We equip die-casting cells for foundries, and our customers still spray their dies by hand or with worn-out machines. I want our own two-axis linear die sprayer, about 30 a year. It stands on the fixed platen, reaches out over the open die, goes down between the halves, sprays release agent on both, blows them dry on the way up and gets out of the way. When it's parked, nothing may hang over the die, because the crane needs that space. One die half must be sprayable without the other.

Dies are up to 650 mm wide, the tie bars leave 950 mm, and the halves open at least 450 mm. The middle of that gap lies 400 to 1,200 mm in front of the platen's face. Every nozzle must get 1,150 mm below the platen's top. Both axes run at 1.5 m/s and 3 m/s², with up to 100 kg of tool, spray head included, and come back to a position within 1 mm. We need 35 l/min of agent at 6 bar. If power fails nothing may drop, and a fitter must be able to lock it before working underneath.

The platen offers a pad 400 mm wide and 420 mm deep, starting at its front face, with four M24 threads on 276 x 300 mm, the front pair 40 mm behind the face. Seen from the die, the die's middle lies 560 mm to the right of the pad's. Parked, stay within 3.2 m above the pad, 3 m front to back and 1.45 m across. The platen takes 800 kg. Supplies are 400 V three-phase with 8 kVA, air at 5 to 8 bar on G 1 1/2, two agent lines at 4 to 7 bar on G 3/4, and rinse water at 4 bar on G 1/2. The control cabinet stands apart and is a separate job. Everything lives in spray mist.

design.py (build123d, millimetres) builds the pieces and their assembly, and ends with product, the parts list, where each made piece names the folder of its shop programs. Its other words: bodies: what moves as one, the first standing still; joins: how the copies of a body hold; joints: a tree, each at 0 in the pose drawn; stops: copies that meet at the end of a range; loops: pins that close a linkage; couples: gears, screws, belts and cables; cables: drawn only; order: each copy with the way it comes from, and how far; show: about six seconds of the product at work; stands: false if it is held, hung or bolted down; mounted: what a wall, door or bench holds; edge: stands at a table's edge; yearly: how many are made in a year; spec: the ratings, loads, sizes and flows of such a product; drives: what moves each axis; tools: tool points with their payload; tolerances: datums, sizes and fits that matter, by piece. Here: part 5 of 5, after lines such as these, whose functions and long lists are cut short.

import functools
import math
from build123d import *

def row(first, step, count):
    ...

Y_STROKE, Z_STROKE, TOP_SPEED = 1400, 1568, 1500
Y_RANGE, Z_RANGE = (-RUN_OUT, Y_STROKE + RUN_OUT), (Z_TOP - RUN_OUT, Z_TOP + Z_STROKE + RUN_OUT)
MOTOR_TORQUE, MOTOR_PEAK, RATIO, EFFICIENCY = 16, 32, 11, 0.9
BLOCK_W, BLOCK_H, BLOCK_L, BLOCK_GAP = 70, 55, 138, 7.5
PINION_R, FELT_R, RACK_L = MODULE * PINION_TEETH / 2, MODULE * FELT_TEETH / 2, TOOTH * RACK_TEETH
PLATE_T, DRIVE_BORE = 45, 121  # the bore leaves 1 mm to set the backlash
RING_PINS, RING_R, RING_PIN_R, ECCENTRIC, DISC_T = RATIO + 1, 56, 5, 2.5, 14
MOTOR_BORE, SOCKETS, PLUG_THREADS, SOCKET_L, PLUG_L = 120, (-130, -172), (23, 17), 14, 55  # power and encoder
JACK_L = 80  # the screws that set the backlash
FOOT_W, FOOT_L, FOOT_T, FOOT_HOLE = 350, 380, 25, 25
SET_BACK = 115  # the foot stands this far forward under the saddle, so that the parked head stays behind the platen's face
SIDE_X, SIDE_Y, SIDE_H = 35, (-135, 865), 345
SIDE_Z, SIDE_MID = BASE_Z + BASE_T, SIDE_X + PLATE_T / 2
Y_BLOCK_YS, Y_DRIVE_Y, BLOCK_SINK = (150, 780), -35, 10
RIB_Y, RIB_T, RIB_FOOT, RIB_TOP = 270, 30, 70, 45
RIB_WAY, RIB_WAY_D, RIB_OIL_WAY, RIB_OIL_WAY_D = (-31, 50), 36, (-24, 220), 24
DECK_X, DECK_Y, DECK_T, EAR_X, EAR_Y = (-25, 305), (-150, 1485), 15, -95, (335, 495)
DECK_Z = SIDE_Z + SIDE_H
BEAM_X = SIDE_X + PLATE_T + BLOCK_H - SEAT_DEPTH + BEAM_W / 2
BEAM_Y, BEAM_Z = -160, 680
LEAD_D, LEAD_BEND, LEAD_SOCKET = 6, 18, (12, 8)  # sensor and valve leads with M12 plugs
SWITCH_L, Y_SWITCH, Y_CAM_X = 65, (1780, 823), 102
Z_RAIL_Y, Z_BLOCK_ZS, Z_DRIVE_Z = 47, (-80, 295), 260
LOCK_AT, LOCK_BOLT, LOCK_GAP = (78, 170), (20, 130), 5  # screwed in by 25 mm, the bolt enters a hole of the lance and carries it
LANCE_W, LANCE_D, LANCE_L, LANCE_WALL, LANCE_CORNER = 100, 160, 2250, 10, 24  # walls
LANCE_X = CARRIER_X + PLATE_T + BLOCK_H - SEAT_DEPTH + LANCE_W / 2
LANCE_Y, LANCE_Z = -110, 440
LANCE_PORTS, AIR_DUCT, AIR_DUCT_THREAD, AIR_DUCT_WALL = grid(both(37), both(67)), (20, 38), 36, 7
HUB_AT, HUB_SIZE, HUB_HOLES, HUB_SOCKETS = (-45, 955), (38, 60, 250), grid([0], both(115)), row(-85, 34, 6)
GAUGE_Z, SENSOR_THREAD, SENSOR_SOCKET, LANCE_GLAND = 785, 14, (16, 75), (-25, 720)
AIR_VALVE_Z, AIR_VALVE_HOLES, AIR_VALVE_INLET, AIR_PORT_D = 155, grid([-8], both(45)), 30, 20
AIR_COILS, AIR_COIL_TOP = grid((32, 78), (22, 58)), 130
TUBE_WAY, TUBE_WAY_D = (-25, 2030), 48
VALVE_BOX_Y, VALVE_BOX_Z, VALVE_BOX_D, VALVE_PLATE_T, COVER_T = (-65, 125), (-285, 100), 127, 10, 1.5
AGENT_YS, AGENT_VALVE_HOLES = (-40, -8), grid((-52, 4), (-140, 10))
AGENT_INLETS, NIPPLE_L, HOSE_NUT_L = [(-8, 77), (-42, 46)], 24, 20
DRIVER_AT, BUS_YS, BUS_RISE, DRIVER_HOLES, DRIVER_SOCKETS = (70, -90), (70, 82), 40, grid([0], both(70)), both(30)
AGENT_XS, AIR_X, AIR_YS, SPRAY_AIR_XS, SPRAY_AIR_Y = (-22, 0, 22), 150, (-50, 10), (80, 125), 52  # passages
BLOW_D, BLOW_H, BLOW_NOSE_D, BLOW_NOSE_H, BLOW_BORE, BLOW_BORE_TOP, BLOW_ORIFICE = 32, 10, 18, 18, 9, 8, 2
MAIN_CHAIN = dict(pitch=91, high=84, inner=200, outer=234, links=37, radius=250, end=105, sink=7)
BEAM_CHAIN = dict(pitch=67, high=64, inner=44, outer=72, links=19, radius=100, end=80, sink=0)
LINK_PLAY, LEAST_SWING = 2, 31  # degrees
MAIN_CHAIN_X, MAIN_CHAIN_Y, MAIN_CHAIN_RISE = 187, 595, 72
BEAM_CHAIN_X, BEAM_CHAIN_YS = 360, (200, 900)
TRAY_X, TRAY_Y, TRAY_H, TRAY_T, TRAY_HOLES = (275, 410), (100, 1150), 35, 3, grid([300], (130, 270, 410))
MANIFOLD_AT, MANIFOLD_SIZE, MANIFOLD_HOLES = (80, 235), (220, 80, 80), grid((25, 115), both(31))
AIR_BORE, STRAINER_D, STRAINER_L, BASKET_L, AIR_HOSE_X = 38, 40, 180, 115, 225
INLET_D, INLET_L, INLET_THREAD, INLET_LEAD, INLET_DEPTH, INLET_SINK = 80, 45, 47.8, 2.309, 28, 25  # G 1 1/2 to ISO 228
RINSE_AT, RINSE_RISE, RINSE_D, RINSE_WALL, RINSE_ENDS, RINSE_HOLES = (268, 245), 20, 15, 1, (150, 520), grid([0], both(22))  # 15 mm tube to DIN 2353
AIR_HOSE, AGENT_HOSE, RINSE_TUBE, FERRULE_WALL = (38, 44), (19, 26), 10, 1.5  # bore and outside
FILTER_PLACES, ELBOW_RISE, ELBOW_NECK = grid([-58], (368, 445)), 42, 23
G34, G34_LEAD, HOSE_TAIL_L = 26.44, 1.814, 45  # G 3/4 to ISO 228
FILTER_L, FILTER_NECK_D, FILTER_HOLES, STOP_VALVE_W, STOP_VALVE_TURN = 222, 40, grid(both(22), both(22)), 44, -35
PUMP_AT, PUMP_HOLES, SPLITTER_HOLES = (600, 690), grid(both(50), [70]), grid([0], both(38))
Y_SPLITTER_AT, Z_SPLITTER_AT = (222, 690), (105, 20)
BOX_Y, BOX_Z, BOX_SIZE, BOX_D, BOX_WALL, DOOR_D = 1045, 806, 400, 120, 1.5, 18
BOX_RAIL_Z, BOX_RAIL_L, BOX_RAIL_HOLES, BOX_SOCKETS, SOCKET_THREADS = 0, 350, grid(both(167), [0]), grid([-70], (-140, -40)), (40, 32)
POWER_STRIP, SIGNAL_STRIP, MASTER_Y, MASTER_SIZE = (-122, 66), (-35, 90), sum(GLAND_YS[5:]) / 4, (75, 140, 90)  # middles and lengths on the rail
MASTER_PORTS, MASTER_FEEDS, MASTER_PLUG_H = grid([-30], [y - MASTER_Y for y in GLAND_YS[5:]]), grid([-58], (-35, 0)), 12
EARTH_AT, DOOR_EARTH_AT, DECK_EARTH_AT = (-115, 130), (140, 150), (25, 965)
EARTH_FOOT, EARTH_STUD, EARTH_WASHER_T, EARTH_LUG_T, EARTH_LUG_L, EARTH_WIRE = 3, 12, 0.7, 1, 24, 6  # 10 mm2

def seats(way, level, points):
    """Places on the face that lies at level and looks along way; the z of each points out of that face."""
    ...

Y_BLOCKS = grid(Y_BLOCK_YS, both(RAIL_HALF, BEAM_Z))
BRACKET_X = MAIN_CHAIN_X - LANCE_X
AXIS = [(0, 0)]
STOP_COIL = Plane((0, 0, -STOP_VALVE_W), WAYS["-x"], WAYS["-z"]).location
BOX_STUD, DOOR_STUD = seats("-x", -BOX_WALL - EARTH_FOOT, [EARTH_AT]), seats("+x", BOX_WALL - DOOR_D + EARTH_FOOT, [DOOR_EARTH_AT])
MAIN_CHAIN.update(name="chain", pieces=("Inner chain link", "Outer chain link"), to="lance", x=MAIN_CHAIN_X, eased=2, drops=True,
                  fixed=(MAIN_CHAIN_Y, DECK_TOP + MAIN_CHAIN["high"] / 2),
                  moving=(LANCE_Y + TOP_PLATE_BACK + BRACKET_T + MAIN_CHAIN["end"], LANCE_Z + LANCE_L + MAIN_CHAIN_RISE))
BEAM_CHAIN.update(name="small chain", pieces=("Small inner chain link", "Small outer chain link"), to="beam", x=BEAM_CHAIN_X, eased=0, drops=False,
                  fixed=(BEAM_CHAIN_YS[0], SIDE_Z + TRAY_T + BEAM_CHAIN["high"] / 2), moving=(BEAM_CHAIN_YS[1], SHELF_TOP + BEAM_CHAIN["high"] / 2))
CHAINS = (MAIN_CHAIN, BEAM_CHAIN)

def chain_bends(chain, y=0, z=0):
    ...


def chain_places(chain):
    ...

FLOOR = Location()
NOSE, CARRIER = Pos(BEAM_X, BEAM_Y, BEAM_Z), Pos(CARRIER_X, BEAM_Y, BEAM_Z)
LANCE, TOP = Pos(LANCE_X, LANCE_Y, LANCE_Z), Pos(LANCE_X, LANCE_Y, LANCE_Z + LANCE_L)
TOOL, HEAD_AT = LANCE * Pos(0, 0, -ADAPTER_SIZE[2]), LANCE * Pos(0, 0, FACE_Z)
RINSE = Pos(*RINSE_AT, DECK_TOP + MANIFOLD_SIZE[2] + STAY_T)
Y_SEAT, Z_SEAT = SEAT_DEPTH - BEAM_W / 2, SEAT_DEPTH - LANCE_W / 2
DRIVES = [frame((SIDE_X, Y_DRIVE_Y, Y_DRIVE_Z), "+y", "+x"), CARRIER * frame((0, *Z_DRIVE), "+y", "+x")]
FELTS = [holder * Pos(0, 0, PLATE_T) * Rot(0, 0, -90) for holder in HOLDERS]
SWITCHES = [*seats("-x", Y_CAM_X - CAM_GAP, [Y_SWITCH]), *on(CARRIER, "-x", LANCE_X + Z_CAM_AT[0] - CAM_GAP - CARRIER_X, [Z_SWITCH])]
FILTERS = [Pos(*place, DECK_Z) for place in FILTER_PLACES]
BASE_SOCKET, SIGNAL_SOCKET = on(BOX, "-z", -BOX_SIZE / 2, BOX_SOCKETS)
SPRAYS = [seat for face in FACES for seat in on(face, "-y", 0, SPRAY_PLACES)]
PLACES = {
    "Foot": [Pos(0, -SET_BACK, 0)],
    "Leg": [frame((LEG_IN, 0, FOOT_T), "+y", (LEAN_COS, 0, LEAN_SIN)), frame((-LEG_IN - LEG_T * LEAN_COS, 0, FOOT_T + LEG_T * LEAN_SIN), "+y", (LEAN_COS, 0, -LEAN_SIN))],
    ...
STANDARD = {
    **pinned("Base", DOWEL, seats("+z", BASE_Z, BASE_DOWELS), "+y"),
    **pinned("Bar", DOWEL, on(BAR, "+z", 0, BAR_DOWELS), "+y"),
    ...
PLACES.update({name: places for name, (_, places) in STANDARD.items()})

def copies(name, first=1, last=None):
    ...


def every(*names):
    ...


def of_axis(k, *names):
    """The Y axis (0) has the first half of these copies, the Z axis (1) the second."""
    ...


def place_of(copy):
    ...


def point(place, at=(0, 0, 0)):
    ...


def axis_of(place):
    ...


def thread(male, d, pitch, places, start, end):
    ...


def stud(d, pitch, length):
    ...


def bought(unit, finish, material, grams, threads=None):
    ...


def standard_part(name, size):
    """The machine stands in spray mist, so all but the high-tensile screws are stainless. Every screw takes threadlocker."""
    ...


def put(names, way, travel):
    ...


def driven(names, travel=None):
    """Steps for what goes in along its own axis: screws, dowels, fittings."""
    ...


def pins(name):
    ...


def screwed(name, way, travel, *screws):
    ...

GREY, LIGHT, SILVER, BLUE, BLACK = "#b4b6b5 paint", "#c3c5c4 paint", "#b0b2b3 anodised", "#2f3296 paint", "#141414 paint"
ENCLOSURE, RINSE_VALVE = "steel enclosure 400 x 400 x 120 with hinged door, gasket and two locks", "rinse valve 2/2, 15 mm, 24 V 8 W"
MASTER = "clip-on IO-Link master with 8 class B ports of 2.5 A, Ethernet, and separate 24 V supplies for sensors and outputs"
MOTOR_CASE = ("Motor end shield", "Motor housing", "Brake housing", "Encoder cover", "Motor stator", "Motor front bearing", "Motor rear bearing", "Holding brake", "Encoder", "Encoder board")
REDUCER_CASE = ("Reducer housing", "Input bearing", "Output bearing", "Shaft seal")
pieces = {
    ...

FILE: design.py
    "Home switch": bought("inductive proximity switch M12 x 1, 24 V", "nickel", "brass", 40, thread(True, 12, 1, [FLOOR], 0, SWITCH_L + 8)),
    "Oil fitting": bought("push-in fitting M6 for 4 mm tube", "brass", "brass", 8, stud(6, 1, 7)),
    "Oil splitter": bought("progressive oil distributor", "#35597f paint", "steel", 320),
    "Oil pump": bought("central lubrication pump 24 V 20 W, 0.7 l, two outlets", "#8a5a1e plastic", "PA6", 1800),
    "Agent filter": bought("agent filter and regulator G 3/4 with pressure sensor 24 V, rinse check valve and a plug for the spare rinse port", "#6d6e70 paint", "stainless steel 304", 2200,
                           thread(False, G34, G34_LEAD, seats("+z", DECK_T, AXIS) + seats("-z", -FILTER_L, AXIS), -2, -17) + thread(False, 6, 1, seats("+z", 0, FILTER_HOLES), 0, -13)),
    "Agent stop valve": bought("agent stop valve 2/2, G 3/4 with seal, 10 bar, shut without current, 24 V 8 W", "stainless steel", "stainless steel 304", 630, thread(True, G34, G34_LEAD, [FLOOR], 0, 14)),
    "Agent hose end": bought("hose end with G 3/4 swivel nut, cone seal and ferrule, for 19 mm hose", "stainless steel", "stainless steel 304", 160, thread(False, G34, G34_LEAD, [FLOOR], 0, -12)),
    "Agent elbow": bought("swivel elbow G 3/4 with ferrule, for 19 mm hose", "stainless steel", "stainless steel 304", 300, stud(G34, G34_LEAD, 14)),
    "Air strainer": bought("basket strainer 40 x 115", "stainless steel", "stainless steel 304", 50),
    "Air hose tail": bought("hose tail M36 x 2 with seal and ferrule, for 1 1/2 inch hose", "brass", "brass", 330, stud(AIR_DUCT_THREAD, 2, 15)),
    "Air elbow": bought("swivel elbow M36 x 2 with seal and ferrule, for 1 1/2 inch hose", "brass", "brass", 850, stud(AIR_DUCT_THREAD, 2, 20)),
    "Pressure switch": bought("pressure sensor M14 x 1.5, 10 bar, 24 V, 4 to 20 mA and IO-Link", "black plastic", "stainless steel 304", 220, stud(SENSOR_THREAD, 1.5, 10)),
    "Rinse valve": bought(RINSE_VALVE, "nickel", "brass", 390),
    "Rinse coil": bought(RINSE_VALVE, "#0c7a45 plastic", "PA6", 110),
    "Rinse union": bought("cutting-ring union 15 mm x G 1/2, DIN 2353", "stainless steel", "stainless steel 304", 95),
    "Rinse coupling": bought("coupling, 15 mm cutting ring to 10 mm push-in", "stainless steel", "stainless steel 304", 95),
    "Pipe clamp": bought("pipe clamp 15 mm, DIN 3015 light series", "#e4e4e0 plastic", "PP", 50),
    "Cable hanger": bought("open cable hanger 40 x 14", "zinc steel", "steel", 20),
    "Junction box": bought(ENCLOSURE, GREY, "steel", 4300, thread(False, 6, 1, seats("-x", -BOX_WALL - 12, BOX_RAIL_HOLES), 0, -12)
                           + thread(True, 6, 1, BOX_STUD, 0, EARTH_STUD)),
    "Earth washer": bought("serrated lock washer 6.4, DIN 6798", "stainless steel", "stainless steel 304", 0.4),
    "Earth lug": bought("ring terminal M6 for a 10 mm2 earth wire", "nickel", "copper", 4),
    "Box door": bought(ENCLOSURE, GREY, "steel", 2150, thread(True, 6, 1, DOOR_STUD, 0, EARTH_STUD)),
    "Box lock": bought(ENCLOSURE, LIGHT, "zinc", 45),
    "Door gasket": bought(ENCLOSURE, "black rubber", "foam", 30),
    "Hinge pin": bought(ENCLOSURE, "zinc steel", "steel", 5),
    "Base socket": bought("keyed power socket with seal, M40 x 1.5, 12 poles and earth, 500 V 25 A", "#4c4f50 paint", "zinc", 230, stud(SOCKET_THREADS[0], 1.5, 14)),
    "Signal socket": bought("keyed signal socket with seal, M32 x 1.5, 28 poles and a screened Ethernet insert, 60 V 10 A", "#4c4f50 paint", "zinc", 150, stud(SOCKET_THREADS[1], 1.5, 14)),
    "Base socket nut": bought("lock nut M40 x 1.5", "nickel", "brass", 25, thread(False, SOCKET_THREADS[0], 1.5, [FLOOR], 0, 5)),
    "Signal socket nut": bought("lock nut M32 x 1.5", "nickel", "brass", 14, thread(False, SOCKET_THREADS[1], 1.5, [FLOOR], 0, 5)),
    "Cable gland": bought("cable gland M20 x 1.5 with seal and screen contact", "nickel", "brass", 35, stud(20, 1.5, 8)),
    "Gland nut": bought("lock nut M20 x 1.5", "nickel", "brass", 6, thread(False, 20, 1.5, [FLOOR], 0, 4)),
    "Mounting rail": bought("top hat rail 35 x 7.5 x 350", "zinc steel", "steel", 128),
    "Terminal strip": bought("11 clip-on double-deck terminal blocks, 500 V 32 A", "#8c8f91 plastic", "PA6", 200),
    "Signal strip": bought("18 clip-on double-deck terminal blocks with screen clamps, 250 V 10 A", "#8c8f91 plastic", "PA6", 230),
    "Link master": bought(MASTER, "#d9771e plastic", "PC", 150),
    "Master board": bought(MASTER, "green plastic", "FR4", 110),
    "Air valves": bought("air valve block: 2 blow valves 2/2 and 2 proportional spray-air regulators, DN 20, 10 bar, 24 V 4 x 8 W, with seal and push-in ports", "#39424f paint", "aluminium", 3600),
    "Agent valves": bought("solenoid valve block 6 x 2/2 on two feeds, 10 bar, 24 V 6 x 8 W", "#39424f paint", "aluminium", 2900,
                           thread(True, G34, G34_LEAD, seats("-x", -NIPPLE_L, AGENT_INLETS), 0, -14)),
    "Valve driver": bought("IO-Link class B valve driver, 8 outputs, 24 V 2.5 A", "#d9771e plastic", "PC", 280),
    "Lance hub": bought("IO-Link class B hub: 2 switching and 2 proportional outputs, 1 input 4 to 20 mA, 24 V 2 A", "#a4a6a6 plastic", "PC", 450),
    "Agent fitting": bought("push-in fitting M10 x 1 for 8 mm tube", "nickel", "brass", 18, stud(10, 1, 8)),
    "Pipe fitting": bought("cutting-ring stud fitting M22 x 1.5 for 18 mm tube, DIN 2353", "stainless steel", "stainless steel 304", 100, stud(22, 1.5, 12)),
    "Pipe elbow": bought("cutting-ring elbow union for 18 mm tube, DIN 2353", "stainless steel", "stainless steel 304", 280),
    "Check valve": bought("press-in cartridge check valve 8 x 11, opens at 1 bar", "stainless steel", "stainless steel 303", 3),
    "Port plug": bought("screw plug M16 x 1.5, DIN 908", "stainless steel", "stainless steel 304", 21, stud(16, 1.5, 10)),
    "Edge nozzle": bought("round-jet air nozzle M8", "#6f9fa6 paint", "aluminium", 4, stud(8, 1.25, 9)),
    **{name: standard_part(name, size) for name, (size, _) in STANDARD.items()},
}


def link_copy(chain, k):
    return f"{chain['pieces'][k % 2]}-{k // 2 + 1}"


def link_body(chain, k):
    return f"{chain['name']} link {k + 1}" if k >= 0 else "saddle"


AXES = ("Y", "Z")
HEAD_PIECES = ("Tool key", "Tool plate", "Distributor", "Seal plate", "Feed O-ring", "Nozzle plate", "End cap", "Cap gasket", "Spray nozzle", "Spray tip", "Blow nozzle", "Edge nozzle",
               "Check valve", "Tool dowel", "Tool diamond pin", "Key screw", "Distributor screw", "Agent O-ring", "Air O-ring", "Face screw", "Cap screw", "Stem O-ring")
bodies = {
    "saddle": ["Foot-1"],
    "beam": every("Beam", "End plate", "Nose plate", "Carrier", "Stop block", "Cable shelf", "Y rail", "Y rail screw", "Y rack screw", "Stop screw", "Y cam screw", "Shelf screw",
                  "End plate screw", "Nose screw", "Carrier screw", "Z block screw", "Splitter screw", "Gear lid", "Gear lid screw", "Stop dowel", "Lock bolt", "Lock nut")
    + pins("Nose") + pins("Carrier") + ["Long buffer-5"] + of_axis(0, "Rack", "Home cam") + copies("Guide block", 5) + copies("Oil fitting", 6) + copies("Port plug", 3, 4)
    + of_axis(1, *MOTOR_CASE, *REDUCER_CASE, "Motor plug", "Encoder plug", "Reducer screw", "Motor screw", "Felt axle", "Felt holder", "Holder screw", "Gear cover",
              "Jack screw", "Jack nut", "Home switch", "Switch nut", "Oil splitter", "Small chain end", "Small chain screw"),
    "lance": every("Lance", "Hatch", "Lifting lug", "Guard", "Guard post", "Top plate", "Hood", "Chain bracket", "Valve plate", "Valve cover", "Front air pipe", "Rear air pipe",
                   "Spray air pipe", "Elbow pipe", "Pipe elbow", "Agent hose end", "Tool adapter", "Z rail", "Air elbow", "Air valves", "Agent valves", "Valve driver", "Lance hub", "Agent fitting", "Pipe fitting",
                   "Z rail screw", "Z rack screw", "Z cam screw", "Hatch screw", "Lug screw", "Guard post screw", "Guard screw", "Hub screw", "Air valve screw", "Top plate screw",
                   "Bracket screw", "Top chain screw", "Hood screw", "Valve plate screw", "Agent valve screw", "Driver screw", "Valve cover screw", "Duct O-ring", "Adapter screw",
                   "Tool screw", *HEAD_PIECES)
    + pins("Adapter") + ["Buffer-1"] + of_axis(1, "Rack", "Home cam", "Chain end", "Pressure switch") + copies("Cable gland")[-1:] + copies("Port plug", 5),
    **{f"{a} pinion": of_axis(k, "Reducer output", "Pinion", "Pinion screw") for k, a in enumerate(AXES)},
    **{f"{a} rotor": of_axis(k, "Motor rotor", "Reducer input", "Clamping screw") for k, a in enumerate(AXES)},
    **{f"{a} disc {n + 1}": [disc] for k, a in enumerate(AXES) for n, disc in enumerate(of_axis(k, "Cycloid disc"))},
    **{f"{a} felt wheel": of_axis(k, "Felt wheel") for k, a in enumerate(AXES)},
    **{link_body(chain, k): [link_copy(chain, k)] for chain in CHAINS for k in range(chain["links"])},
}


def hinge(name, carrier, place):
    return {"name": name, "type": "hinge", "on": carrier, "moves": name, "at": point(place), "axis": [1, 0, 0]}


def chain_joints(chain):
    """A link bends one way, and its back stop holds the free run straight; only the eased links at the moving end bend both ways."""
    limit = max(math.degrees(chain["pitch"] / chain["radius"]) + LINK_PLAY, LEAST_SWING)
    back = [0] + [LINK_PLAY] * (chain["links"] - chain["eased"] - 1) + [limit] * chain["eased"]
    return [{**hinge(link_body(chain, k), link_body(chain, k - 1), place), "range": [-back[k] - bend, limit - bend], "limp": True}
            for k, (place, bend) in enumerate(zip(chain_places(chain), chain_bends(chain)))]


joints = [
    {"name": "Y", "type": "slide", "on": "saddle", "moves": "beam", "at": [BEAM_X + Y_SEAT, Y_BLOCK_YS[0], BEAM_Z], "axis": [0, -1, 0], "range": list(Y_RANGE)},
    # From 400 on, the head is clear of the platen. The controller, and no catch, holds the lance back until 515, to leave Y room to stop
    {"name": "Z", "type": "slide", "on": "beam", "moves": "lance", "at": point(CARRIER, (PLATE_T + BLOCK_H, Z_RAIL_Y, 0)), "axis": [0, 0, -1], "range": list(Z_RANGE), "after": {"Y": 400}},
]
couples = []
for k, (a, carrier, sense) in enumerate(zip(AXES, ("saddle", "beam"), (-1, 1))):
    rack, pinion, housing, eccentric = of_axis(k, "Rack", "Pinion", "Reducer housing", "Reducer input")
    joints += [hinge(f"{a} pinion", carrier, place_of(pinion)), hinge(f"{a} rotor", carrier, DRIVES[k] * Pos(0, 0, -44)), hinge(f"{a} felt wheel", carrier, FELTS[k] * Pos(0, 0, 38))]
    couples += [
        {"follows": f"{a} pinion", "drive": a, "ratio": sense * math.degrees(1 / PINION_R), "between": [pinion, rack]},
        {"follows": f"{a} felt wheel", "drive": a, "ratio": sense * math.degrees(1 / FELT_R), "between": [*of_axis(k, "Felt wheel"), rack]},
        {"follows": f"{a} rotor", "drive": f"{a} pinion", "ratio": -RATIO, "between": [eccentric, *of_axis(k, "Reducer output")], "unit": True},
    ]
    for n, disc in enumerate(of_axis(k, "Cycloid disc")):
        joints.append(hinge(f"{a} disc {n + 1}", f"{a} rotor", place_of(disc)))
        couples.append({"follows": f"{a} disc {n + 1}", "drive": f"{a} rotor", "ratio": -RING_PINS / RATIO, "between": [disc, housing], "unit": True})
joints += chain_joints(MAIN_CHAIN) + chain_joints(BEAM_CHAIN)

PINNED = {"Base": "Table", "Bar": "Saddle base", "Nose": "Beam", "Carrier": "Carrier", "Adapter": "Lance", "Tool": "Tool plate"}
joins = [
    # MIG fillets, 10 mm at foot and table, 6 mm at the webs. Both legs are welded to the foot inside and out before the webs go in.
    *([leg, other, "weld"] for leg in copies("Leg") for other in every("Foot", "Table", "Front web", "Lower web", "Upper web")),
    *([gusset, other, "weld"] for gusset in copies("Gusset") for other in ("Table-1", "Leg-1")),
    *([pin, f"{seat}-1", "press"] for name, seat in PINNED.items() for pin in pins(name)),
    *([pin, "Side plate-1", "press"] for pin in copies("Block pin")),
    *([*pair, "press"] for names in (("Stop dowel", "Stop block"), ("Check valve", "Spray nozzle")) for pair in zip(*map(copies, names))),
    *([nut, sheet, "press"] for name, sheet in (("Tray nut", "Chain tray-1"), ("Lip nut", "Media tray-1")) for nut in copies(name)),
    *([*of_axis(k, "Reducer input", "Motor rotor"), "clamp"] for k in (0, 1)),
    # A nut drives a cutting ring into each pipe, and can be undone; ring and nut are drawn with their fitting
    ["Rinse outlet pipe-1", "Rinse valve-1", "crimp"], ["Rinse inlet pipe-1", "Rinse valve-1", "crimp"],
    ["Rinse outlet pipe-1", "Rinse coupling-1", "crimp"], ["Rinse inlet pipe-1", "Rinse union-1", "crimp"],
    *([pipe, fitting, "crimp"] for pipe, fitting in zip(every("Front air pipe", "Spray air pipe", "Rear air pipe"), copies("Pipe fitting"))),
    ["Elbow pipe-1", "Pipe elbow-1", "crimp"], ["Rear air pipe-1", "Pipe elbow-1", "crimp"],
    *([unit, "Mounting rail-1", "clamp"] for unit in every("Terminal strip", "Signal strip", "Link master")),
]


def drive_steps(k):
    """Felt wheel, pinion and motor go in and out from the plate's outer face. Before the Z drive comes off, the lock bolt is screwed into the lance."""
    gearing = [{"put": of_axis(k, *REDUCER_CASE, "Reducer input", "Reducer output", "Cycloid disc")}, put(of_axis(k, "Pinion"), "+x", 20), *driven(of_axis(k, "Pinion screw"))]
    felt = [{"put": of_axis(k, "Felt holder")}, put(of_axis(k, "Felt axle", "Felt wheel"), "+x", 25), *driven([("Oil fitting-5", "Oil fitting-8")[k]], 12)]
    return [{"group": f"{AXES[k]} oiler", "steps": felt}, put(f"@{AXES[k]} oiler", "-x", 100), *driven(of_axis(k, "Holder screw")),
            {"group": f"{AXES[k]} gearing", "steps": gearing}, put(f"@{AXES[k]} gearing", "-x", 110), *driven(of_axis(k, "Reducer screw")),
            put(of_axis(k, *MOTOR_CASE, "Motor rotor"), "-x", 60), *driven(of_axis(k, "Motor screw")), *driven(of_axis(k, "Clamping screw"), 90),
            *driven(copies("Port plug", 2 * k + 1, 2 * k + 2), 25), *driven(of_axis(k, "Motor plug", "Encoder plug"), 20)]


def locked(name, screw, nut, travel):
    """A screw that goes in with its lock nut on it."""
    way = axis_of(place_of(screw))
    return [{"group": name, "steps": [{"put": [screw]}, put(nut, [-v for v in way], travel)]}, put(f"@{name}", way, travel)]


def nozzle_steps(n):
    """Each spray nozzle is built and flow-tested aside."""
    out = axis_of(SPRAYS[n - 1])
    back = [-v for v in out]
    steps = [{"put": [f"Spray nozzle-{n}"]}, put(f"Check valve-{n}", back, 15), put(f"Stem O-ring-{n}", back, 5), put(f"Spray tip-{n}", out, 10)]
    return [{"group": f"nozzle {n}", "steps": steps}, put(f"@nozzle {n}", out, 20)]


def face_steps(k):
    way = ("-y", "+y")[k]
    return [put(of_axis(k, "Seal plate"), way, 20), put(of_axis(k, "Feed O-ring"), way, 20), put(of_axis(k, "Nozzle plate"), way, 20), *driven(of_axis(k, "Face screw"))]


def earth_steps(n, fastener):
    return [step for copy in (f"Earth washer-{n}", f"Earth lug-{n}", fastener) for step in driven([copy], 20)]


head_steps = [
    {"put": ["Distributor-1"]}, put(of_axis(0, "Agent O-ring", "Air O-ring"), "+z", 10), *screwed("Tool plate", "+z", 20, "Distributor screw"),
    *driven(pins("Tool"), 25), *screwed("Tool key", "+z", 20, "Key screw"), put(of_axis(1, "Agent O-ring", "Air O-ring"), "+z", 10), *face_steps(0), *face_steps(1),
    *driven("Cap gasket", 10), *driven("End cap", 15), *driven("Cap screw"), *driven("Edge nozzle", 15), *driven("Blow nozzle", 15),
    *(step for n in range(len(SPRAYS)) for step in nozzle_steps(n + 1)),
]
order = [
    {"put": ["Foot-1"]}, put(copies("Leg"), "+z", 30), put("Front web-1", "-y", 200), put("Lower web-1", "+y", 200), put("Upper web-1", "+y", 300),
    put("Table-1", "+z", 30), put(copies("Gusset"), "+x", 60), *driven(pins("Base"), 30),
    {"group": "saddle", "steps": [
        {"put": ["Saddle base-1"]}, put("Shoulder-1", "+z", 20), *driven(pins("Bar"), 30), *screwed("Foot bar", "+z", 30, "Bar foot screw"),
        *screwed("Side plate", "+z", 60, "Bar screw", "Side plate screw"), *screwed("Rib", "-x", 60, "Rib foot screw", "Rib screw"),
        *screwed("Buffer post", "+z", 20, "Post screw"), *driven(copies("Long buffer", 1, 4), 25), *driven("Block pin", 25), *screwed("Gear cover-1", "+x", 20, "Gear cover screw"),
        *driven(copies("Oil fitting", 1, 4), 12), put(["Oil pump-1", "Oil splitter-1"], "-x", 30), *driven("Pump screw"),
        {"group": "media tray", "steps": [{"put": ["Media tray-1"]}, *driven("Lip nut", 10)]}, put("@media tray", "-z", 60), *driven("Media tray screw")]},
    put("@saddle", "+z", 60), *driven("Base screw"),
    {"group": "beam", "steps": [
        {"put": ["Beam-1"]}, *screwed("Y rail", "-x", 20, "Y rail screw"), *screwed("Rack-1", "-x", 40, "Y rack screw"),
        put(copies("Guide block", 3, 4), "-y", 1020), put(copies("Guide block", 1, 2), "-y", 390), *driven(pins("Nose"), 30),
        *screwed("Stop block", "-z", 20, "Stop screw"), *driven("Stop dowel", 50),
        *screwed("Home cam-1", "+z", 20, "Y cam screw"), *screwed("End plate", "+y", 20, "End plate screw")]},
    put("@beam", "+x", 250), *driven("Y block screw"), *drive_steps(0),
    {"group": "chain tray", "steps": [{"put": ["Chain tray-1"]}, *driven("Tray nut", 10), *screwed("Cable hanger", "-z", 20, "Hanger screw")]},
    put("@chain tray", "+x", 150), *driven("Chain tray screw"), put("Small chain end-1", "+z", 70), *driven(of_axis(0, "Small chain screw")),
    *screwed("Cable shelf", "+x", 30, "Shelf screw"), put("Small chain end-2", "+z", 70), *driven(of_axis(1, "Small chain screw")),
    {"group": "deck", "steps": [
        {"put": ["Deck-1"]}, put(["Jack plate-1", "Box angle-1"], "-z", 20), *driven("Under-deck screw"), *screwed("Switch arm", "-z", 20, "Switch arm screw"), *driven("Switch arm nut", 15),
        put("Home switch-1", "-x", 70), put("Switch nut-1", "-x", 50), *screwed("Agent filter", "-z", 30, "Filter screw"), *driven("Filter O-ring", 10), *driven("Agent elbow", 40),
        put(copies("Agent stop valve"), "-z", 20)]},
    put("@deck", "+z", 250), *driven("Deck screw"),
    *locked("Y jack", "Jack screw-1", "Jack nut-1", JACK_L),
    put("Air manifold-1", "+z", 20), *driven("Manifold screw"), put("Air strainer-1", "-x", 125), put("Inlet O-ring-1", "-x", 10), *screwed("Air inlet", "-x", 20, "Inlet screw"),
    *driven(["Air hose tail-1", "Pressure switch-1"], 25), put("Pipe stay-1", "+z", 20), put(every("Rinse valve", "Rinse coil"), "+z", 20), *driven("Rinse valve screw"),
    *driven(every("Rinse outlet pipe", "Rinse inlet pipe"), 20), *screwed("Pipe clamp", "+x", 90, "Pipe clamp screw"), *driven(every("Rinse union", "Rinse coupling"), 20),
    put("Chain end-1", "+z", 20), *driven("Deck chain screw"), *screwed("Media cover", "-x", 110, "Media top screw", "Media lip screw"),
    {"group": "box", "steps": [
        {"put": ["Junction box-1"]}, *driven(copies("Cable gland")[:-1] + every("Base socket", "Signal socket"), 20),
        *driven("Gland nut", 15), {"put": every("Base socket nut", "Signal socket nut"), "path": [[0, 0, 30], [-BOX_D, 0, 0]]}, *earth_steps(1, "Earth nut-1")]},
    put("@box", "-x", 40), *driven("Box screw"),
    {"group": "terminals", "steps": [
        {"put": ["Mounting rail-1"]}, put("Signal strip-1", "-y", 190), put("Terminal strip-1", "-y", 100), put(every("Link master", "Master board"), "+y", 180)]},
    put("@terminals", "-x", 120), *driven("Mounting rail screw"),
    {"group": "door", "steps": [{"put": every("Box door", "Box lock", "Door gasket")}, *earth_steps(2, "Earth nut-2")]},
    {"put": ["@door"], "path": [[0, 12, 0], [-40, 0, 0]]}, *driven("Hinge pin", 35), *earth_steps(3, "Earth screw-1"),
    {"group": "Z unit", "steps": [
        {"put": ["Lance-1"]}, *screwed("Z rail", "-x", 20, "Z rail screw"), *screwed("Rack-2", "-x", 40, "Z rack screw"),
        put("Guide block-6", "-z", 620), put("Guide block-5", "-z", 240), *screwed("Home cam-2", "+y", 20, "Z cam screw"), *driven(pins("Adapter"), 30),
        {"group": "adapter", "steps": [
            {"put": ["Tool adapter-1"]}, *driven(every("Agent fitting", "Pipe fitting") + copies("Port plug", 5), 20),
            *driven(["Buffer-1"], 25), put("Duct O-ring-1", "+z", 10)]},
        put("@adapter", "-z", 60), *driven("Adapter screw"),
        put(every("Front air pipe", "Spray air pipe"), "+z", 20), {"put": ["Air valves-1"], "path": [[0, 0, 20], [150, 0, 0]]}, *driven("Air valve screw"),
        {"group": "rear pipe", "steps": [{"put": ["Pipe elbow-1"]}, put("Elbow pipe-1", "-x", 20), put("Rear air pipe-1", "-z", 20)]}, put("@rear pipe", "+x", 30),
        *screwed("Guard post", "-y", 60, "Guard post screw"), *screwed("Guard", "-y", 20, "Guard screw"), *screwed("Lance hub", "+x", 20, "Hub screw"),
        *driven(["Pressure switch-2", copies("Cable gland")[-1]], 20), *screwed("Hatch", "-y", 20, "Hatch screw"),
        {"group": "head", "steps": head_steps}, put("@head", "-z", 40), *driven("Tool screw"),
        *screwed("Top plate", "+z", 20, "Top plate screw"), *driven("Air elbow", 45), *screwed("Valve plate", "+x", 20, "Valve plate screw"),
        *screwed("Agent valves", "+x", 60, "Agent valve screw"), *driven("Agent hose end", 20), *screwed("Valve driver", "+x", 20, "Driver screw"),
        {"group": "bracket", "steps": [{"put": ["Chain bracket-1"]}, *screwed("Chain end-2", "+y", 20, "Top chain screw")]},
        put("@bracket", "+y", 30), *driven("Bracket screw"), *screwed("Hood", "+z", 120, "Hood screw"), *screwed("Lifting lug", "-y", 20, "Lug screw"),
        *screwed("Valve cover", "+x", 140, "Valve cover screw"),
        {"group": "carrier", "steps": [
            {"put": ["Carrier-1"]}, *driven(pins("Carrier"), 30), *driven(["Long buffer-5"], 25), *locked("lock", "Lock bolt-1", "Lock nut-1", LOCK_BOLT[1]),
            put("Gear cover-2", "+x", 20), *screwed("Gear lid", "+x", 20, "Gear lid screw"),
            *driven(copies("Oil fitting", 6, 7), 12), *screwed("Oil splitter-2", "-x", 20, "Splitter screw"), put("Home switch-2", "-x", 70), put("Switch nut-2", "-x", 50)]},
        put("@carrier", "-x", 110), *driven("Z block screw"), *drive_steps(1), *locked("Z jack", "Jack screw-2", "Jack nut-2", JACK_L),
        *screwed("Nose plate", "-y", 40, "Carrier screw")]},
    put("@Z unit", "-y", 400), *driven("Nose screw"),
    *({"put": [link_copy(chain, k)], "in_place": "opened"} for chain in CHAINS for k in range(chain["links"])),
]


def way(body, corners, radius, datum=FLOOR):
    """A cable's points along straights through corners, with bends of that radius between them."""
    spots = [(datum * Pos(*corner)).position for corner in corners]
    legs = [(b - a).normalized() for a, b in zip(spots, spots[1:])]
    points = [(spots[0], legs[0])]
    for spot, before, after in zip(spots[1:], legs, legs[1:]):
        back = radius * math.tan(math.radians(before.get_angle(after)) / 2)
        points += [(spot - before * back, before), (spot + after * back, after)]
    points.append((spots[-1], legs[-1]))
    apart = [p for k, p in enumerate(points) if not k or (p[0] - points[k - 1][0]).length > 1]
    return [[body, [round(v, 2) for v in spot], [round(v, 4) for v in leg]] for spot, leg in apart]


def in_chain(chain, x, lift=0):
    """One point in each link, from the fixed end to the moving one."""
    middle = (x - chain["x"], chain["pitch"] / 2, lift)
    return [[link_body(chain, k), point(place, middle), [round(v, 4) for v in place.y_axis.direction]] for k, place in enumerate(chain_places(chain))]


def cable(d, finish, *runs):
    return {"d": d, "finish": finish, "through": [p for run in runs for p in run]}


POWER, ENCODER, SIGNAL, HOSE, OIL, WATER = "#d9771e plastic", "#2f7a3c plastic", "#4a4d51 plastic", "#2b2c2e rubber", "#d8d5c2 plastic", "#8fa6d8 plastic"
PLUGGED = 2  # the floor of an M12 socket
GLANDS = [point(seat) for seat in PLACES["Cable gland"][:-1]]
PORTS, FEEDS = ([point(PLACES["Link master"][0], (*port, side * (MASTER_SIZE[2] / 2 + MASTER_PLUG_H))) for side in sides for port in ports]
                for sides, ports in (((-1, 1), MASTER_PORTS), ([1], MASTER_FEEDS)))
PLUGS = [point(seat, (0, 0, PLUG_L)) for pair in zip(PLACES["Motor plug"], PLACES["Encoder plug"]) for seat in pair]
SWITCH_TAILS = [point(seat, (0, 0, SWITCH_L + 20)) for seat in SWITCHES]
HUB_PORTS = [(LANCE_W / 2 + HUB_SIZE[0] + PLUGGED, HUB_AT[0], HUB_AT[1] + z) for z in HUB_SOCKETS]
TERMINAL_X, TERMINAL_LOW, TERMINAL_HIGH = DECK_X[0] - 40, BOX_Z - 30, BOX_Z + 30
(CHAIN_MOUTH_Y, CHAIN_LOW), (CHAIN_TOP_Y, CHAIN_HIGH) = MAIN_CHAIN["fixed"], MAIN_CHAIN["moving"]
BEHIND_BOX, UNDER_BEAM, RIB_LEVEL, OIL_LEVEL = 45, SIDE_Z - 7, SIDE_Z + RIB_WAY[1], SIDE_Z + RIB_OIL_WAY[1]  # lanes
AGENT_HOSE_XS, BUS_XS, BUS_LIFT, SMALL_CHAIN_XS = (185, 148), (105, 120), 20, (350, 361, 369, 341)  # lanes


def from_terminals(gland):
    _, y, z = GLANDS[gland]
    x, level = (TERMINAL_X, TERMINAL_LOW) if z < BOX_Z else (TERMINAL_X - 15, TERMINAL_HIGH)
    return [(x, y, level), (x, y, z)]


def from_master(port, gland):
    return [PORTS[port], (PORTS[port][0], *GLANDS[gland][1:])]


def master_feed(k, finish):
    (x, y, _), start, level = FEEDS[k], (TERMINAL_X - 15, BOX_Y - 15 * k), TERMINAL_HIGH + 70 + 25 * k
    return cable(8, finish, way("saddle", [(*start, TERMINAL_HIGH), (*start, level), (x, y, level), FEEDS[k]], 24))


def behind(gland, x, z=None):
    return (x, GLANDS[gland][1], z or GLANDS[gland][2])


def to_beam(start, lane, radius, end):
    """Down behind the box, under the beam, forward in the hangers, through the small chain, and forward along the shelf."""
    x, low, high = SMALL_CHAIN_XS[lane], BEAM_CHAIN["fixed"][1], BEAM_CHAIN["moving"][1]
    turn, dip = TRAY_Y[0] - 40, low - 75
    under = [(*start[-1][:2], UNDER_BEAM), (x, start[-1][1], UNDER_BEAM), (x, turn + 160, UNDER_BEAM), (x, turn + 60, dip), (x, turn, dip), (x, turn, low), (x, BEAM_CHAIN_YS[0] - 30, low)]
    return way("saddle", start + under, radius), in_chain(BEAM_CHAIN, x), way("beam", [(x, BEAM_CHAIN_YS[1] - 30, high), (x, end[0][1], high), *end[1:]], radius)


def y_motor_cable(k, d, finish):
    (x, y, z), lane, gland = PLUGS[k], SIDE_X + RIB_WAY[0] + (-7, 8)[k], 2 * k + 1
    level = RIB_LEVEL - 16 * k
    corners = [behind(gland, BEHIND_BOX), behind(gland, BEHIND_BOX, level), (BEHIND_BOX, SIDE_Y[1] + 55, level), (lane, SIDE_Y[1] - 20, RIB_LEVEL),
               (lane, y + 45 + 20 * k, RIB_LEVEL), (x, y + 45 + 20 * k, z), (x, y, z)]
    return cable(d, finish, way("saddle", from_terminals(gland) + corners, 3 * d + 1))


def z_motor_cable(k, d, finish):
    (x, y, z), turn = PLUGS[2 + k], PLUGS[2 + k][1] + 38 + 16 * k
    rise = [(0, turn), (SMALL_CHAIN_XS[k], turn, z), (x, turn, z), (x, y, z)]
    return cable(d, finish, *to_beam(from_terminals(2 * k) + [behind(2 * k, BEHIND_BOX + 20)], k, 3 * d + 1, rise))


def filter_sensor_cable(k):
    y, z, level = FILTER_PLACES[k][1], DECK_Z - 40, DECK_Z - 15 - 10 * k
    corners = [behind(7 - k, 20), behind(7 - k, 20, level), (20, y + 55, level), (20, y, z), (FILTER_PLACES[k][0] + 55, y, z)]
    return cable(LEAD_D, SIGNAL, way("saddle", from_master(2 - k, 7 - k) + corners, LEAD_BEND))


def stop_valve_cable(k):
    (x, y, z), gland, lane = point(FILTERS[k] * Pos(0, 0, -FILTER_L) * STOP_COIL, (-16 - PLUGGED, 0, 11)), 14 - k, -7 - 7 * k
    back = 24 - 8 * k
    corners = [behind(gland, back), behind(gland, back, z), (back, SIDE_Y[1] + 85, z), (lane, SIDE_Y[1] + 40, z), (lane, y, z), (x, y, z)]
    return cable(LEAD_D, SIGNAL, way("saddle", from_terminals(gland) + corners, LEAD_BEND))


def lance_lead(k, *ends):
    """From a port of its own, through the large chain and the top arm, into the valve box."""
    x, y, lane, turn, gland, level = BUS_XS[k], BUS_YS[k], 60 - 10 * k, 470 - 15 * k, 12 - k, LANCE_L + MAIN_CHAIN_RISE - BUS_LIFT
    foot = from_master(7 - k, gland) + [behind(gland, lane), (lane, turn, BUS_LEVEL), (x, turn, BUS_LEVEL), (x, CHAIN_MOUTH_Y - 30, BUS_LEVEL)]
    head = [(x - LANCE_X, CHAIN_TOP_Y - 20 - LANCE_Y, level), (x - LANCE_X, y, level), (BRACKET_X, y, LANCE_L + BUS_RISE), (ends[0][0], y, LANCE_L + BUS_RISE), *ends]
    return cable(LEAD_D, SIGNAL, way("saddle", foot, LEAD_BEND), in_chain(MAIN_CHAIN, x, BUS_LIFT), way("lance", head, LEAD_BEND, LANCE))


def media_hose(d, start, x, end, radius):
    foot = way("saddle", start + [(x, CHAIN_MOUTH_Y - 30, CHAIN_LOW)], radius)
    dip = [(x + 150, end[1], CHAIN_HIGH), (end[0] - 60, *end[1:])] if end[2] != CHAIN_HIGH else []
    head = way("lance", [(x, CHAIN_TOP_Y - 20, CHAIN_HIGH), (x, end[1], CHAIN_HIGH), *dip, end], radius)
    return cable(d, HOSE, foot, in_chain(MAIN_CHAIN, x), head)


def agent_tube(k, y):
    x, port_x, lane, level = AGENT_XS[k], LANCE_W / 2 + VALVE_PLATE_T + 26 + 12 * k, TUBE_WAY[0] + math.copysign(11, y - TUBE_WAY[0]), TUBE_WAY[1] + 12 - 12 * k
    return cable(8, "#7fb2d6 plastic", way("lance", [(port_x, lane, LANCE_L - 150), (port_x, lane, level), (x, lane, level), (x, lane, 200), (x, y, 100), (x, y, 18)], 25, LANCE))


def earth_wire(lug, terminal_y, *corners):
    into_lug = (point(PLACES["Earth lug"][lug], (0, y - EARTH_LUG_L, 4.2)) for y in (-15, 9))
    return cable(EARTH_WIRE, "#9fb52b plastic", way("saddle", [(TERMINAL_X, BOX_Y + terminal_y, TERMINAL_HIGH), *corners, *into_lug], 3 * EARTH_WIRE))


def hub_cable(port, lane, end):
    start, out = HUB_PORTS[port], HUB_PORTS[port][0] + LEAD_BEND + 3
    return cable(LEAD_D, SIGNAL, way("lance", [start, (out, *start[1:]), (out, lane, start[2]), (out, lane, end[0][2] + 50), *end], LEAD_BEND, LANCE))


def oil_line(body, start, lane_x, *corners):
    """From a distributor's face to a fitting's mouth, the last of the corners."""
    *between, fitting = corners
    x, y, z = point(place_of(fitting), (0, 0, 10))
    return cable(4, OIL, way(body, [start, (lane_x, *start[1:]), *between, (lane_x, y, z), (x, y, z)], 12))


Y_OIL, Z_OIL = (SIDE_X - 24, *Y_SPLITTER_AT), point(CARRIER, (-24, *Z_SPLITTER_AT))
outlet = lambda splitter, dy, dz: (splitter[0], splitter[1] + dy, splitter[2] + dz)
rinse_port = lambda k, side: point(PLACES["Agent filter"][k], (0, 23 * side, -30))
OIL_X, DRIVER_X = SIDE_X + RIB_OIL_WAY[0], LANCE_W / 2 + VALVE_PLATE_T + 35 + PLUGGED
DRIVER_PORTS = [(DRIVER_X, DRIVER_AT[0], LANCE_L + DRIVER_AT[1] + z) for z in DRIVER_SOCKETS]
SENSOR_PLUG = point(PLACES["Pressure switch"][0], (SENSOR_SOCKET[0] + PLUGGED, 0, SENSOR_SOCKET[1]))
GAUGE_PLUG = (LANCE_W / 2 + SENSOR_SOCKET[1], AIR_DUCT[1], GAUGE_Z + SENSOR_SOCKET[0] + PLUGGED)
RINSE_LEVEL, BUS_LEVEL = RINSE.position.Z + RINSE_RISE, CHAIN_LOW + BUS_LIFT
RINSE_DROP_Y = MANIFOLD_AT[1] + 65  # clear of the air supply's fitting and hose

# The cabinet stands apart
#   400 V three-phase, 8 kVA, from two servo converters (12 A rated, 24 A peak each): M40 power socket, 32 A terminals, a 4 x 2.5 mm2 lead to each motor's M23 plug.
#   24 V 2 x 1 A, from the converters' brake outputs: a pair in each motor's power lead. The brakes close without current.
#   Encoders, 10 V 0.2 A each, from the converters: M32 signal socket, signal strip, a screened lead to each motor's M17 plug.
#   24 V 2 A for sensors (0.6 A used), and Ethernet: signal socket, signal strip, and the link master's supply plug and Ethernet plug.
#     One device to a port: Z home switch, two filter sensors, Y home switch, a spare, the air inlet's sensor, lance hub, valve driver.
#   24 V 6 A for outputs, behind the safety relay (5.3 A used): signal socket, signal strip, and
#     a second pair in the master's supply lead, which feeds only the output pair of its class B ports, each with its own lead through the large chain:
#       valve driver (six agent valves, 2 A), and lance hub (two blow valves and two spray-air regulators, 1.3 A; it also reads the lance's pressure sensor);
#     four outputs of the controller, each with its own lead from the signal strip: oil pump (0.9 A), rinse coil (0.4 A), two agent stop valves (0.7 A).
#   The cabinet has a 16 A breaker before the converters and a fuse in each 24 V rail. Earth comes through the power socket to the terminals, and on to each motor.
#   The two-channel stop button on the teach panel and the press's guard drop the safety relay: the converters lose their torque enable,
#     both brakes close, and all valves fall shut.
# Cables and hoses are tied to the cross bars of each chain's end links; the ties are left off
cables = [
    cable(16, POWER, way("saddle", [point(BASE_SOCKET, (0, 0, -6)), point(BASE_SOCKET, (0, 0, -60)), (TERMINAL_X - 12, BOX_Y - 120, TERMINAL_LOW - 30),
                                    (TERMINAL_X - 12, BOX_Y - 120, TERMINAL_LOW)], 60)),
    cable(12, ENCODER, way("saddle", [point(SIGNAL_SOCKET, (0, 0, -6)), point(SIGNAL_SOCKET, (0, 0, -90)), (TERMINAL_X - 12, BOX_Y - 43, TERMINAL_LOW - 30),
                                      (TERMINAL_X - 12, BOX_Y - 43, TERMINAL_LOW)], 60)),
    master_feed(0, SIGNAL), master_feed(1, ENCODER),
    # protective earth: to the box, its door and the frame
    earth_wire(0, EARTH_AT[0], (TERMINAL_X, BOX_Y + EARTH_AT[0], TERMINAL_HIGH + 15)),
    earth_wire(1, -140, (TERMINAL_X, BOX_Y - 140, BOX_Z + DOOR_EARTH_AT[1])),
    earth_wire(2, -95, (TERMINAL_X, BOX_Y - 95, GLANDS[15][2]), (TERMINAL_X, *GLANDS[15][1:]), behind(15, DECK_EARTH_AT[0])),
    y_motor_cable(0, 12, POWER), y_motor_cable(1, 8, ENCODER), z_motor_cable(0, 12, POWER), z_motor_cable(1, 8, ENCODER),
    cable(LEAD_D, SIGNAL, way("saddle", from_master(3, 8) + [behind(8, 30), (30, BOX_Y + 230, GLANDS[8][2]), (-3, BOX_Y + 230, Y_SWITCH[1]), (-3, *Y_SWITCH), SWITCH_TAILS[0]], LEAD_BEND)),
    cable(LEAD_D, SIGNAL, *to_beam(from_master(0, 5) + [behind(5, BEHIND_BOX + 20)], 2, LEAD_BEND,
                                   [(0, 140), (SMALL_CHAIN_XS[2], 140, SWITCH_TAILS[1][2]), (SMALL_CHAIN_XS[2], *SWITCH_TAILS[1][1:]), SWITCH_TAILS[1]])),
    filter_sensor_cable(0), filter_sensor_cable(1), stop_valve_cable(0), stop_valve_cable(1),
    cable(LEAD_D, SIGNAL, way("saddle", from_terminals(4) + [behind(4, 15), behind(4, 15, 740), (-10, SIDE_Y[1] - 40, 740), (-10, PUMP_AT[0] + 42, 740)], LEAD_BEND)),
    cable(LEAD_D, SIGNAL, way("saddle", from_terminals(9) + [behind(9, 18), (18, 295, BUS_LEVEL), (120, 295, RINSE_LEVEL + 25), (200, RINSE_AT[1], RINSE_LEVEL + 25),
                                         (RINSE_AT[0] - 16 - PLUGGED, RINSE_AT[1], RINSE_LEVEL + 25)], LEAD_BEND)),
    cable(LEAD_D, SIGNAL, way("saddle", from_master(5, 10) + [behind(10, 30), (30, 310, BUS_LEVEL), (120, 310, BUS_LEVEL + 23), (SENSOR_PLUG[0], 310, BUS_LEVEL + 23),
                                                         (SENSOR_PLUG[0], 310, SENSOR_PLUG[2]), SENSOR_PLUG], LEAD_BEND)),
    # to the valve driver, the hub and the valves on the lance
    lance_lead(0, (DRIVER_X + 30, *DRIVER_PORTS[1][1:]), DRIVER_PORTS[1]),
    cable(LEAD_D, SIGNAL, way("lance", [DRIVER_PORTS[0], (DRIVER_X + 37, *DRIVER_PORTS[0][1:]), (DRIVER_X + 37, -8, DRIVER_PORTS[0][2] + 26)], LEAD_BEND, LANCE)),
    lance_lead(1, (DRIVER_X + 50, BUS_YS[1], TUBE_WAY[1]), (DRIVER_X + 50, *TUBE_WAY), (32, *TUBE_WAY), (32, *LANCE_GLAND), (112, *LANCE_GLAND), (112, *HUB_PORTS[0][1:]), HUB_PORTS[0]),
    cable(LEAD_D, SIGNAL, way("lance", [HUB_PORTS[1], (GAUGE_PLUG[0], *HUB_PORTS[1][1:]), (*GAUGE_PLUG[:2], HUB_PORTS[1][2]), GAUGE_PLUG], LEAD_BEND, LANCE)),
    *(hub_cable(2 + k, 7 * k - 14, [(LANCE_W / 2 + x, y, AIR_VALVE_Z + AIR_COIL_TOP + z) for z in (40, PLUGGED)]) for k, (x, y) in enumerate(AIR_COILS)),

    # air, release agent and rinse water
    media_hose(AIR_HOSE[1], [point(PLACES["Air hose tail"][0], (0, 0, 14))], AIR_HOSE_X, point(PLACES["Air elbow"][0], (ELBOW_NECK + 2, 0, MAIN_CHAIN_RISE)), 135),
    *(media_hose(AGENT_HOSE[1], [point(elbow_at, (ELBOW_NECK + 2, 0, ELBOW_RISE)), (x, elbow_at.position.Y, CHAIN_LOW)], x, point(end, (0, 0, HOSE_NUT_L - 10)), 90)
      for elbow_at, x, end in zip(PLACES["Agent elbow"], AGENT_HOSE_XS, PLACES["Agent hose end"])),
    *(agent_tube(k, y) for k in range(3) for y in AGENT_YS),
    cable(RINSE_TUBE, WATER, way("saddle", [(RINSE_ENDS[0] - 20, RINSE_AT[1], RINSE_LEVEL), (70, RINSE_AT[1], RINSE_LEVEL), (FILTER_PLACES[0][0], RINSE_DROP_Y, RINSE_LEVEL),
                                            (FILTER_PLACES[0][0], RINSE_DROP_Y, DECK_Z - 30), rinse_port(0, -1)], 3 * RINSE_TUBE + 1)),
    cable(RINSE_TUBE, WATER, way("saddle", [rinse_port(0, 1), rinse_port(1, -1)], 50)),
    # oil, from the pump to both distributors and on to six blocks and two felt wheels
    cable(4, OIL, way("saddle", [(OIL_X + 6, PUMP_AT[0] - 42, OIL_LEVEL + 20), (OIL_X + 6, 450, OIL_LEVEL + 20), (OIL_X + 6, 350, OIL_LEVEL), (OIL_X + 6, Y_OIL[1] + 12, OIL_LEVEL)], 30)),
    cable(4, OIL, *to_beam([(0, PUMP_AT[0] + 42, OIL_LEVEL + 20), (0, SIDE_Y[1] + 15, OIL_LEVEL + 20)], 3, 12,
                           [(0, Z_OIL[1]), (Z_OIL[0], Z_OIL[1], BEAM_CHAIN["moving"][1])])),
    *(oil_line("saddle", outlet(Y_OIL, -6, dz), -5, f"Oil fitting-{n}") for n, dz in ((1, -22), (5, 0), (2, 22))),
    oil_line("saddle", outlet(Y_OIL, 6, -10), -7, (OIL_X - 5, RIB_Y - 15, OIL_LEVEL - 5), (OIL_X - 5, RIB_Y + 60, OIL_LEVEL - 5), (-5, 500, Y_BLOCKS[0][1]), "Oil fitting-3"),
    oil_line("saddle", outlet(Y_OIL, 6, 10), -8, (OIL_X - 5, RIB_Y - 15, OIL_LEVEL + 5), (OIL_X - 5, RIB_Y + 40, OIL_LEVEL + 5), (8, 410, DECK_Z - 80), (8, 520, DECK_Z - 20), (8, 700, DECK_Z - 20), "Oil fitting-4"),
    *(oil_line("beam", outlet(Z_OIL, dy, dz), Z_OIL[0] - 25, f"Oil fitting-{n}") for n, dy, dz in ((6, 0, -20), (8, 6, 5))),
    oil_line("beam", outlet(Z_OIL, -6, 0), Z_OIL[0] - 25, point(CARRIER, (-49, 35, LOCK_AT[1] - 50)), "Oil fitting-7"),
]


def show_step(y, z, seconds):
    move = {"Y": y, "Z": z}
    for chain in CHAINS:
        bends = chain_bends(chain, y, z)
        first = next(k for k, bend in enumerate(bends) if bend > 0)
        free = (first + 1, min(first + 6, chain["links"] - 1)) if chain is BEAM_CHAIN else (first + 2, chain["links"] - 12)
        move.update({link_body(chain, k): round(now - drawn, 3) for k, (now, drawn) in enumerate(zip(bends, chain_bends(chain))) if k not in free})
    return {"move": move, "seconds": seconds, "steady": True}


# One cycle: out over the open die, down between its halves while spraying, up while blowing, and home.
CYCLE = [(y, 0) for y in row(0, 200, 7)] + [(1200, z) for z in row(300, 300, 5)]
inside = lambda copy, z: point(place_of(copy), (0, 0, z))
# Spraying: at 6 bar of agent and 3 bar of spray air, the 48 jets give about 40 l/min. Each check valve holds 1 bar, against 0.3 bar of agent standing in the lance.
# Blowing: each face has 100 mm2 of nozzles behind a pipe of 177 mm2, and keeps about 5 of the 6 bar; both faces take 630 Nm3/h.
# Rinsing: the agent stop valves shut, the lines spray themselves empty, and the water opens the filters' check valves.
flows = [
    {"of": "air", "bar": 8, "in": inside("Air inlet-1", INLET_L - 5), "out": inside("Air hose tail-1", 55)},
    {"of": "air", "bar": 8, "in": inside("Front air pipe-1", 95), "out": inside("Blow nozzle-1", BLOW_BORE_TOP)},
    {"of": "air", "bar": 8, "in": inside("Spray air pipe-1", 95), "out": inside("Spray tip-1", 0)},
    {"of": "water", "bar": 7, "in": inside("Agent fitting-1", 15), "out": inside("Spray tip-1", 0)},
    {"of": "water", "bar": 4, "in": inside("Rinse union-1", 30), "out": inside("Rinse coupling-1", 30)},
]
RATED_FORCE, PEAK_FORCE = (round(torque * RATIO * EFFICIENCY / PINION_R * 1000, -2) for torque in (MOTOR_TORQUE, MOTOR_PEAK))

product = {
    "name": "Two-axis linear die sprayer",
    "yearly": 30,
    "pieces": pieces,
    "bodies": bodies,
    "joins": joins,
    "joints": joints,
    "couples": couples,
    "loops": [{"between": [link_body(chain, chain["links"] - 1), chain["to"]], "at": [chain["x"], *chain["moving"]], "axis": [1, 0, 0]} for chain in CHAINS],
    "stops": [
        {"joint": "Y", "at": Y_RANGE[0], "between": ["Stop block-1", "Long buffer-1"]}, {"joint": "Y", "at": Y_RANGE[1], "between": ["Stop block-2", "Long buffer-3"]},
        {"joint": "Z", "at": Z_RANGE[0], "between": ["Carrier-1", "Buffer-1"]}, {"joint": "Z", "at": Z_RANGE[1], "between": ["Top plate-1", "Long buffer-5"]},
    ],
    "drives": [{"joint": a, "by": of_axis(k, "Motor stator", "Motor rotor"), "rated": RATED_FORCE, "peak": PEAK_FORCE, "speed": TOP_SPEED, "brake": True} for k, a in enumerate(AXES)],
    "tools": [{"on": "Tool adapter-1", "at": point(HEAD_AT), "payload_kg": 100}],
    # The foot bar is lined up on the base and screwed down; both pin holes are then drilled and reamed through the two, which stay a pair.
    "tolerances": {"together": [["Foot bar", "Saddle base"]]},
    "cables": cables,
    "order": order,
    "show": [show_step(y, z, 0.3) for y, z in CYCLE[1:] + CYCLE[-2::-1]],
    "stands": False,
    "mounted": ["Foot-1"],  # by four M24 bolts, which belong to the press
    "edge": [0, -1, FOOT_L / 2 + SET_BACK],
    "spec": {"grams": 700000, "volts": 400, "watts": 8000, "flows": flows},
}
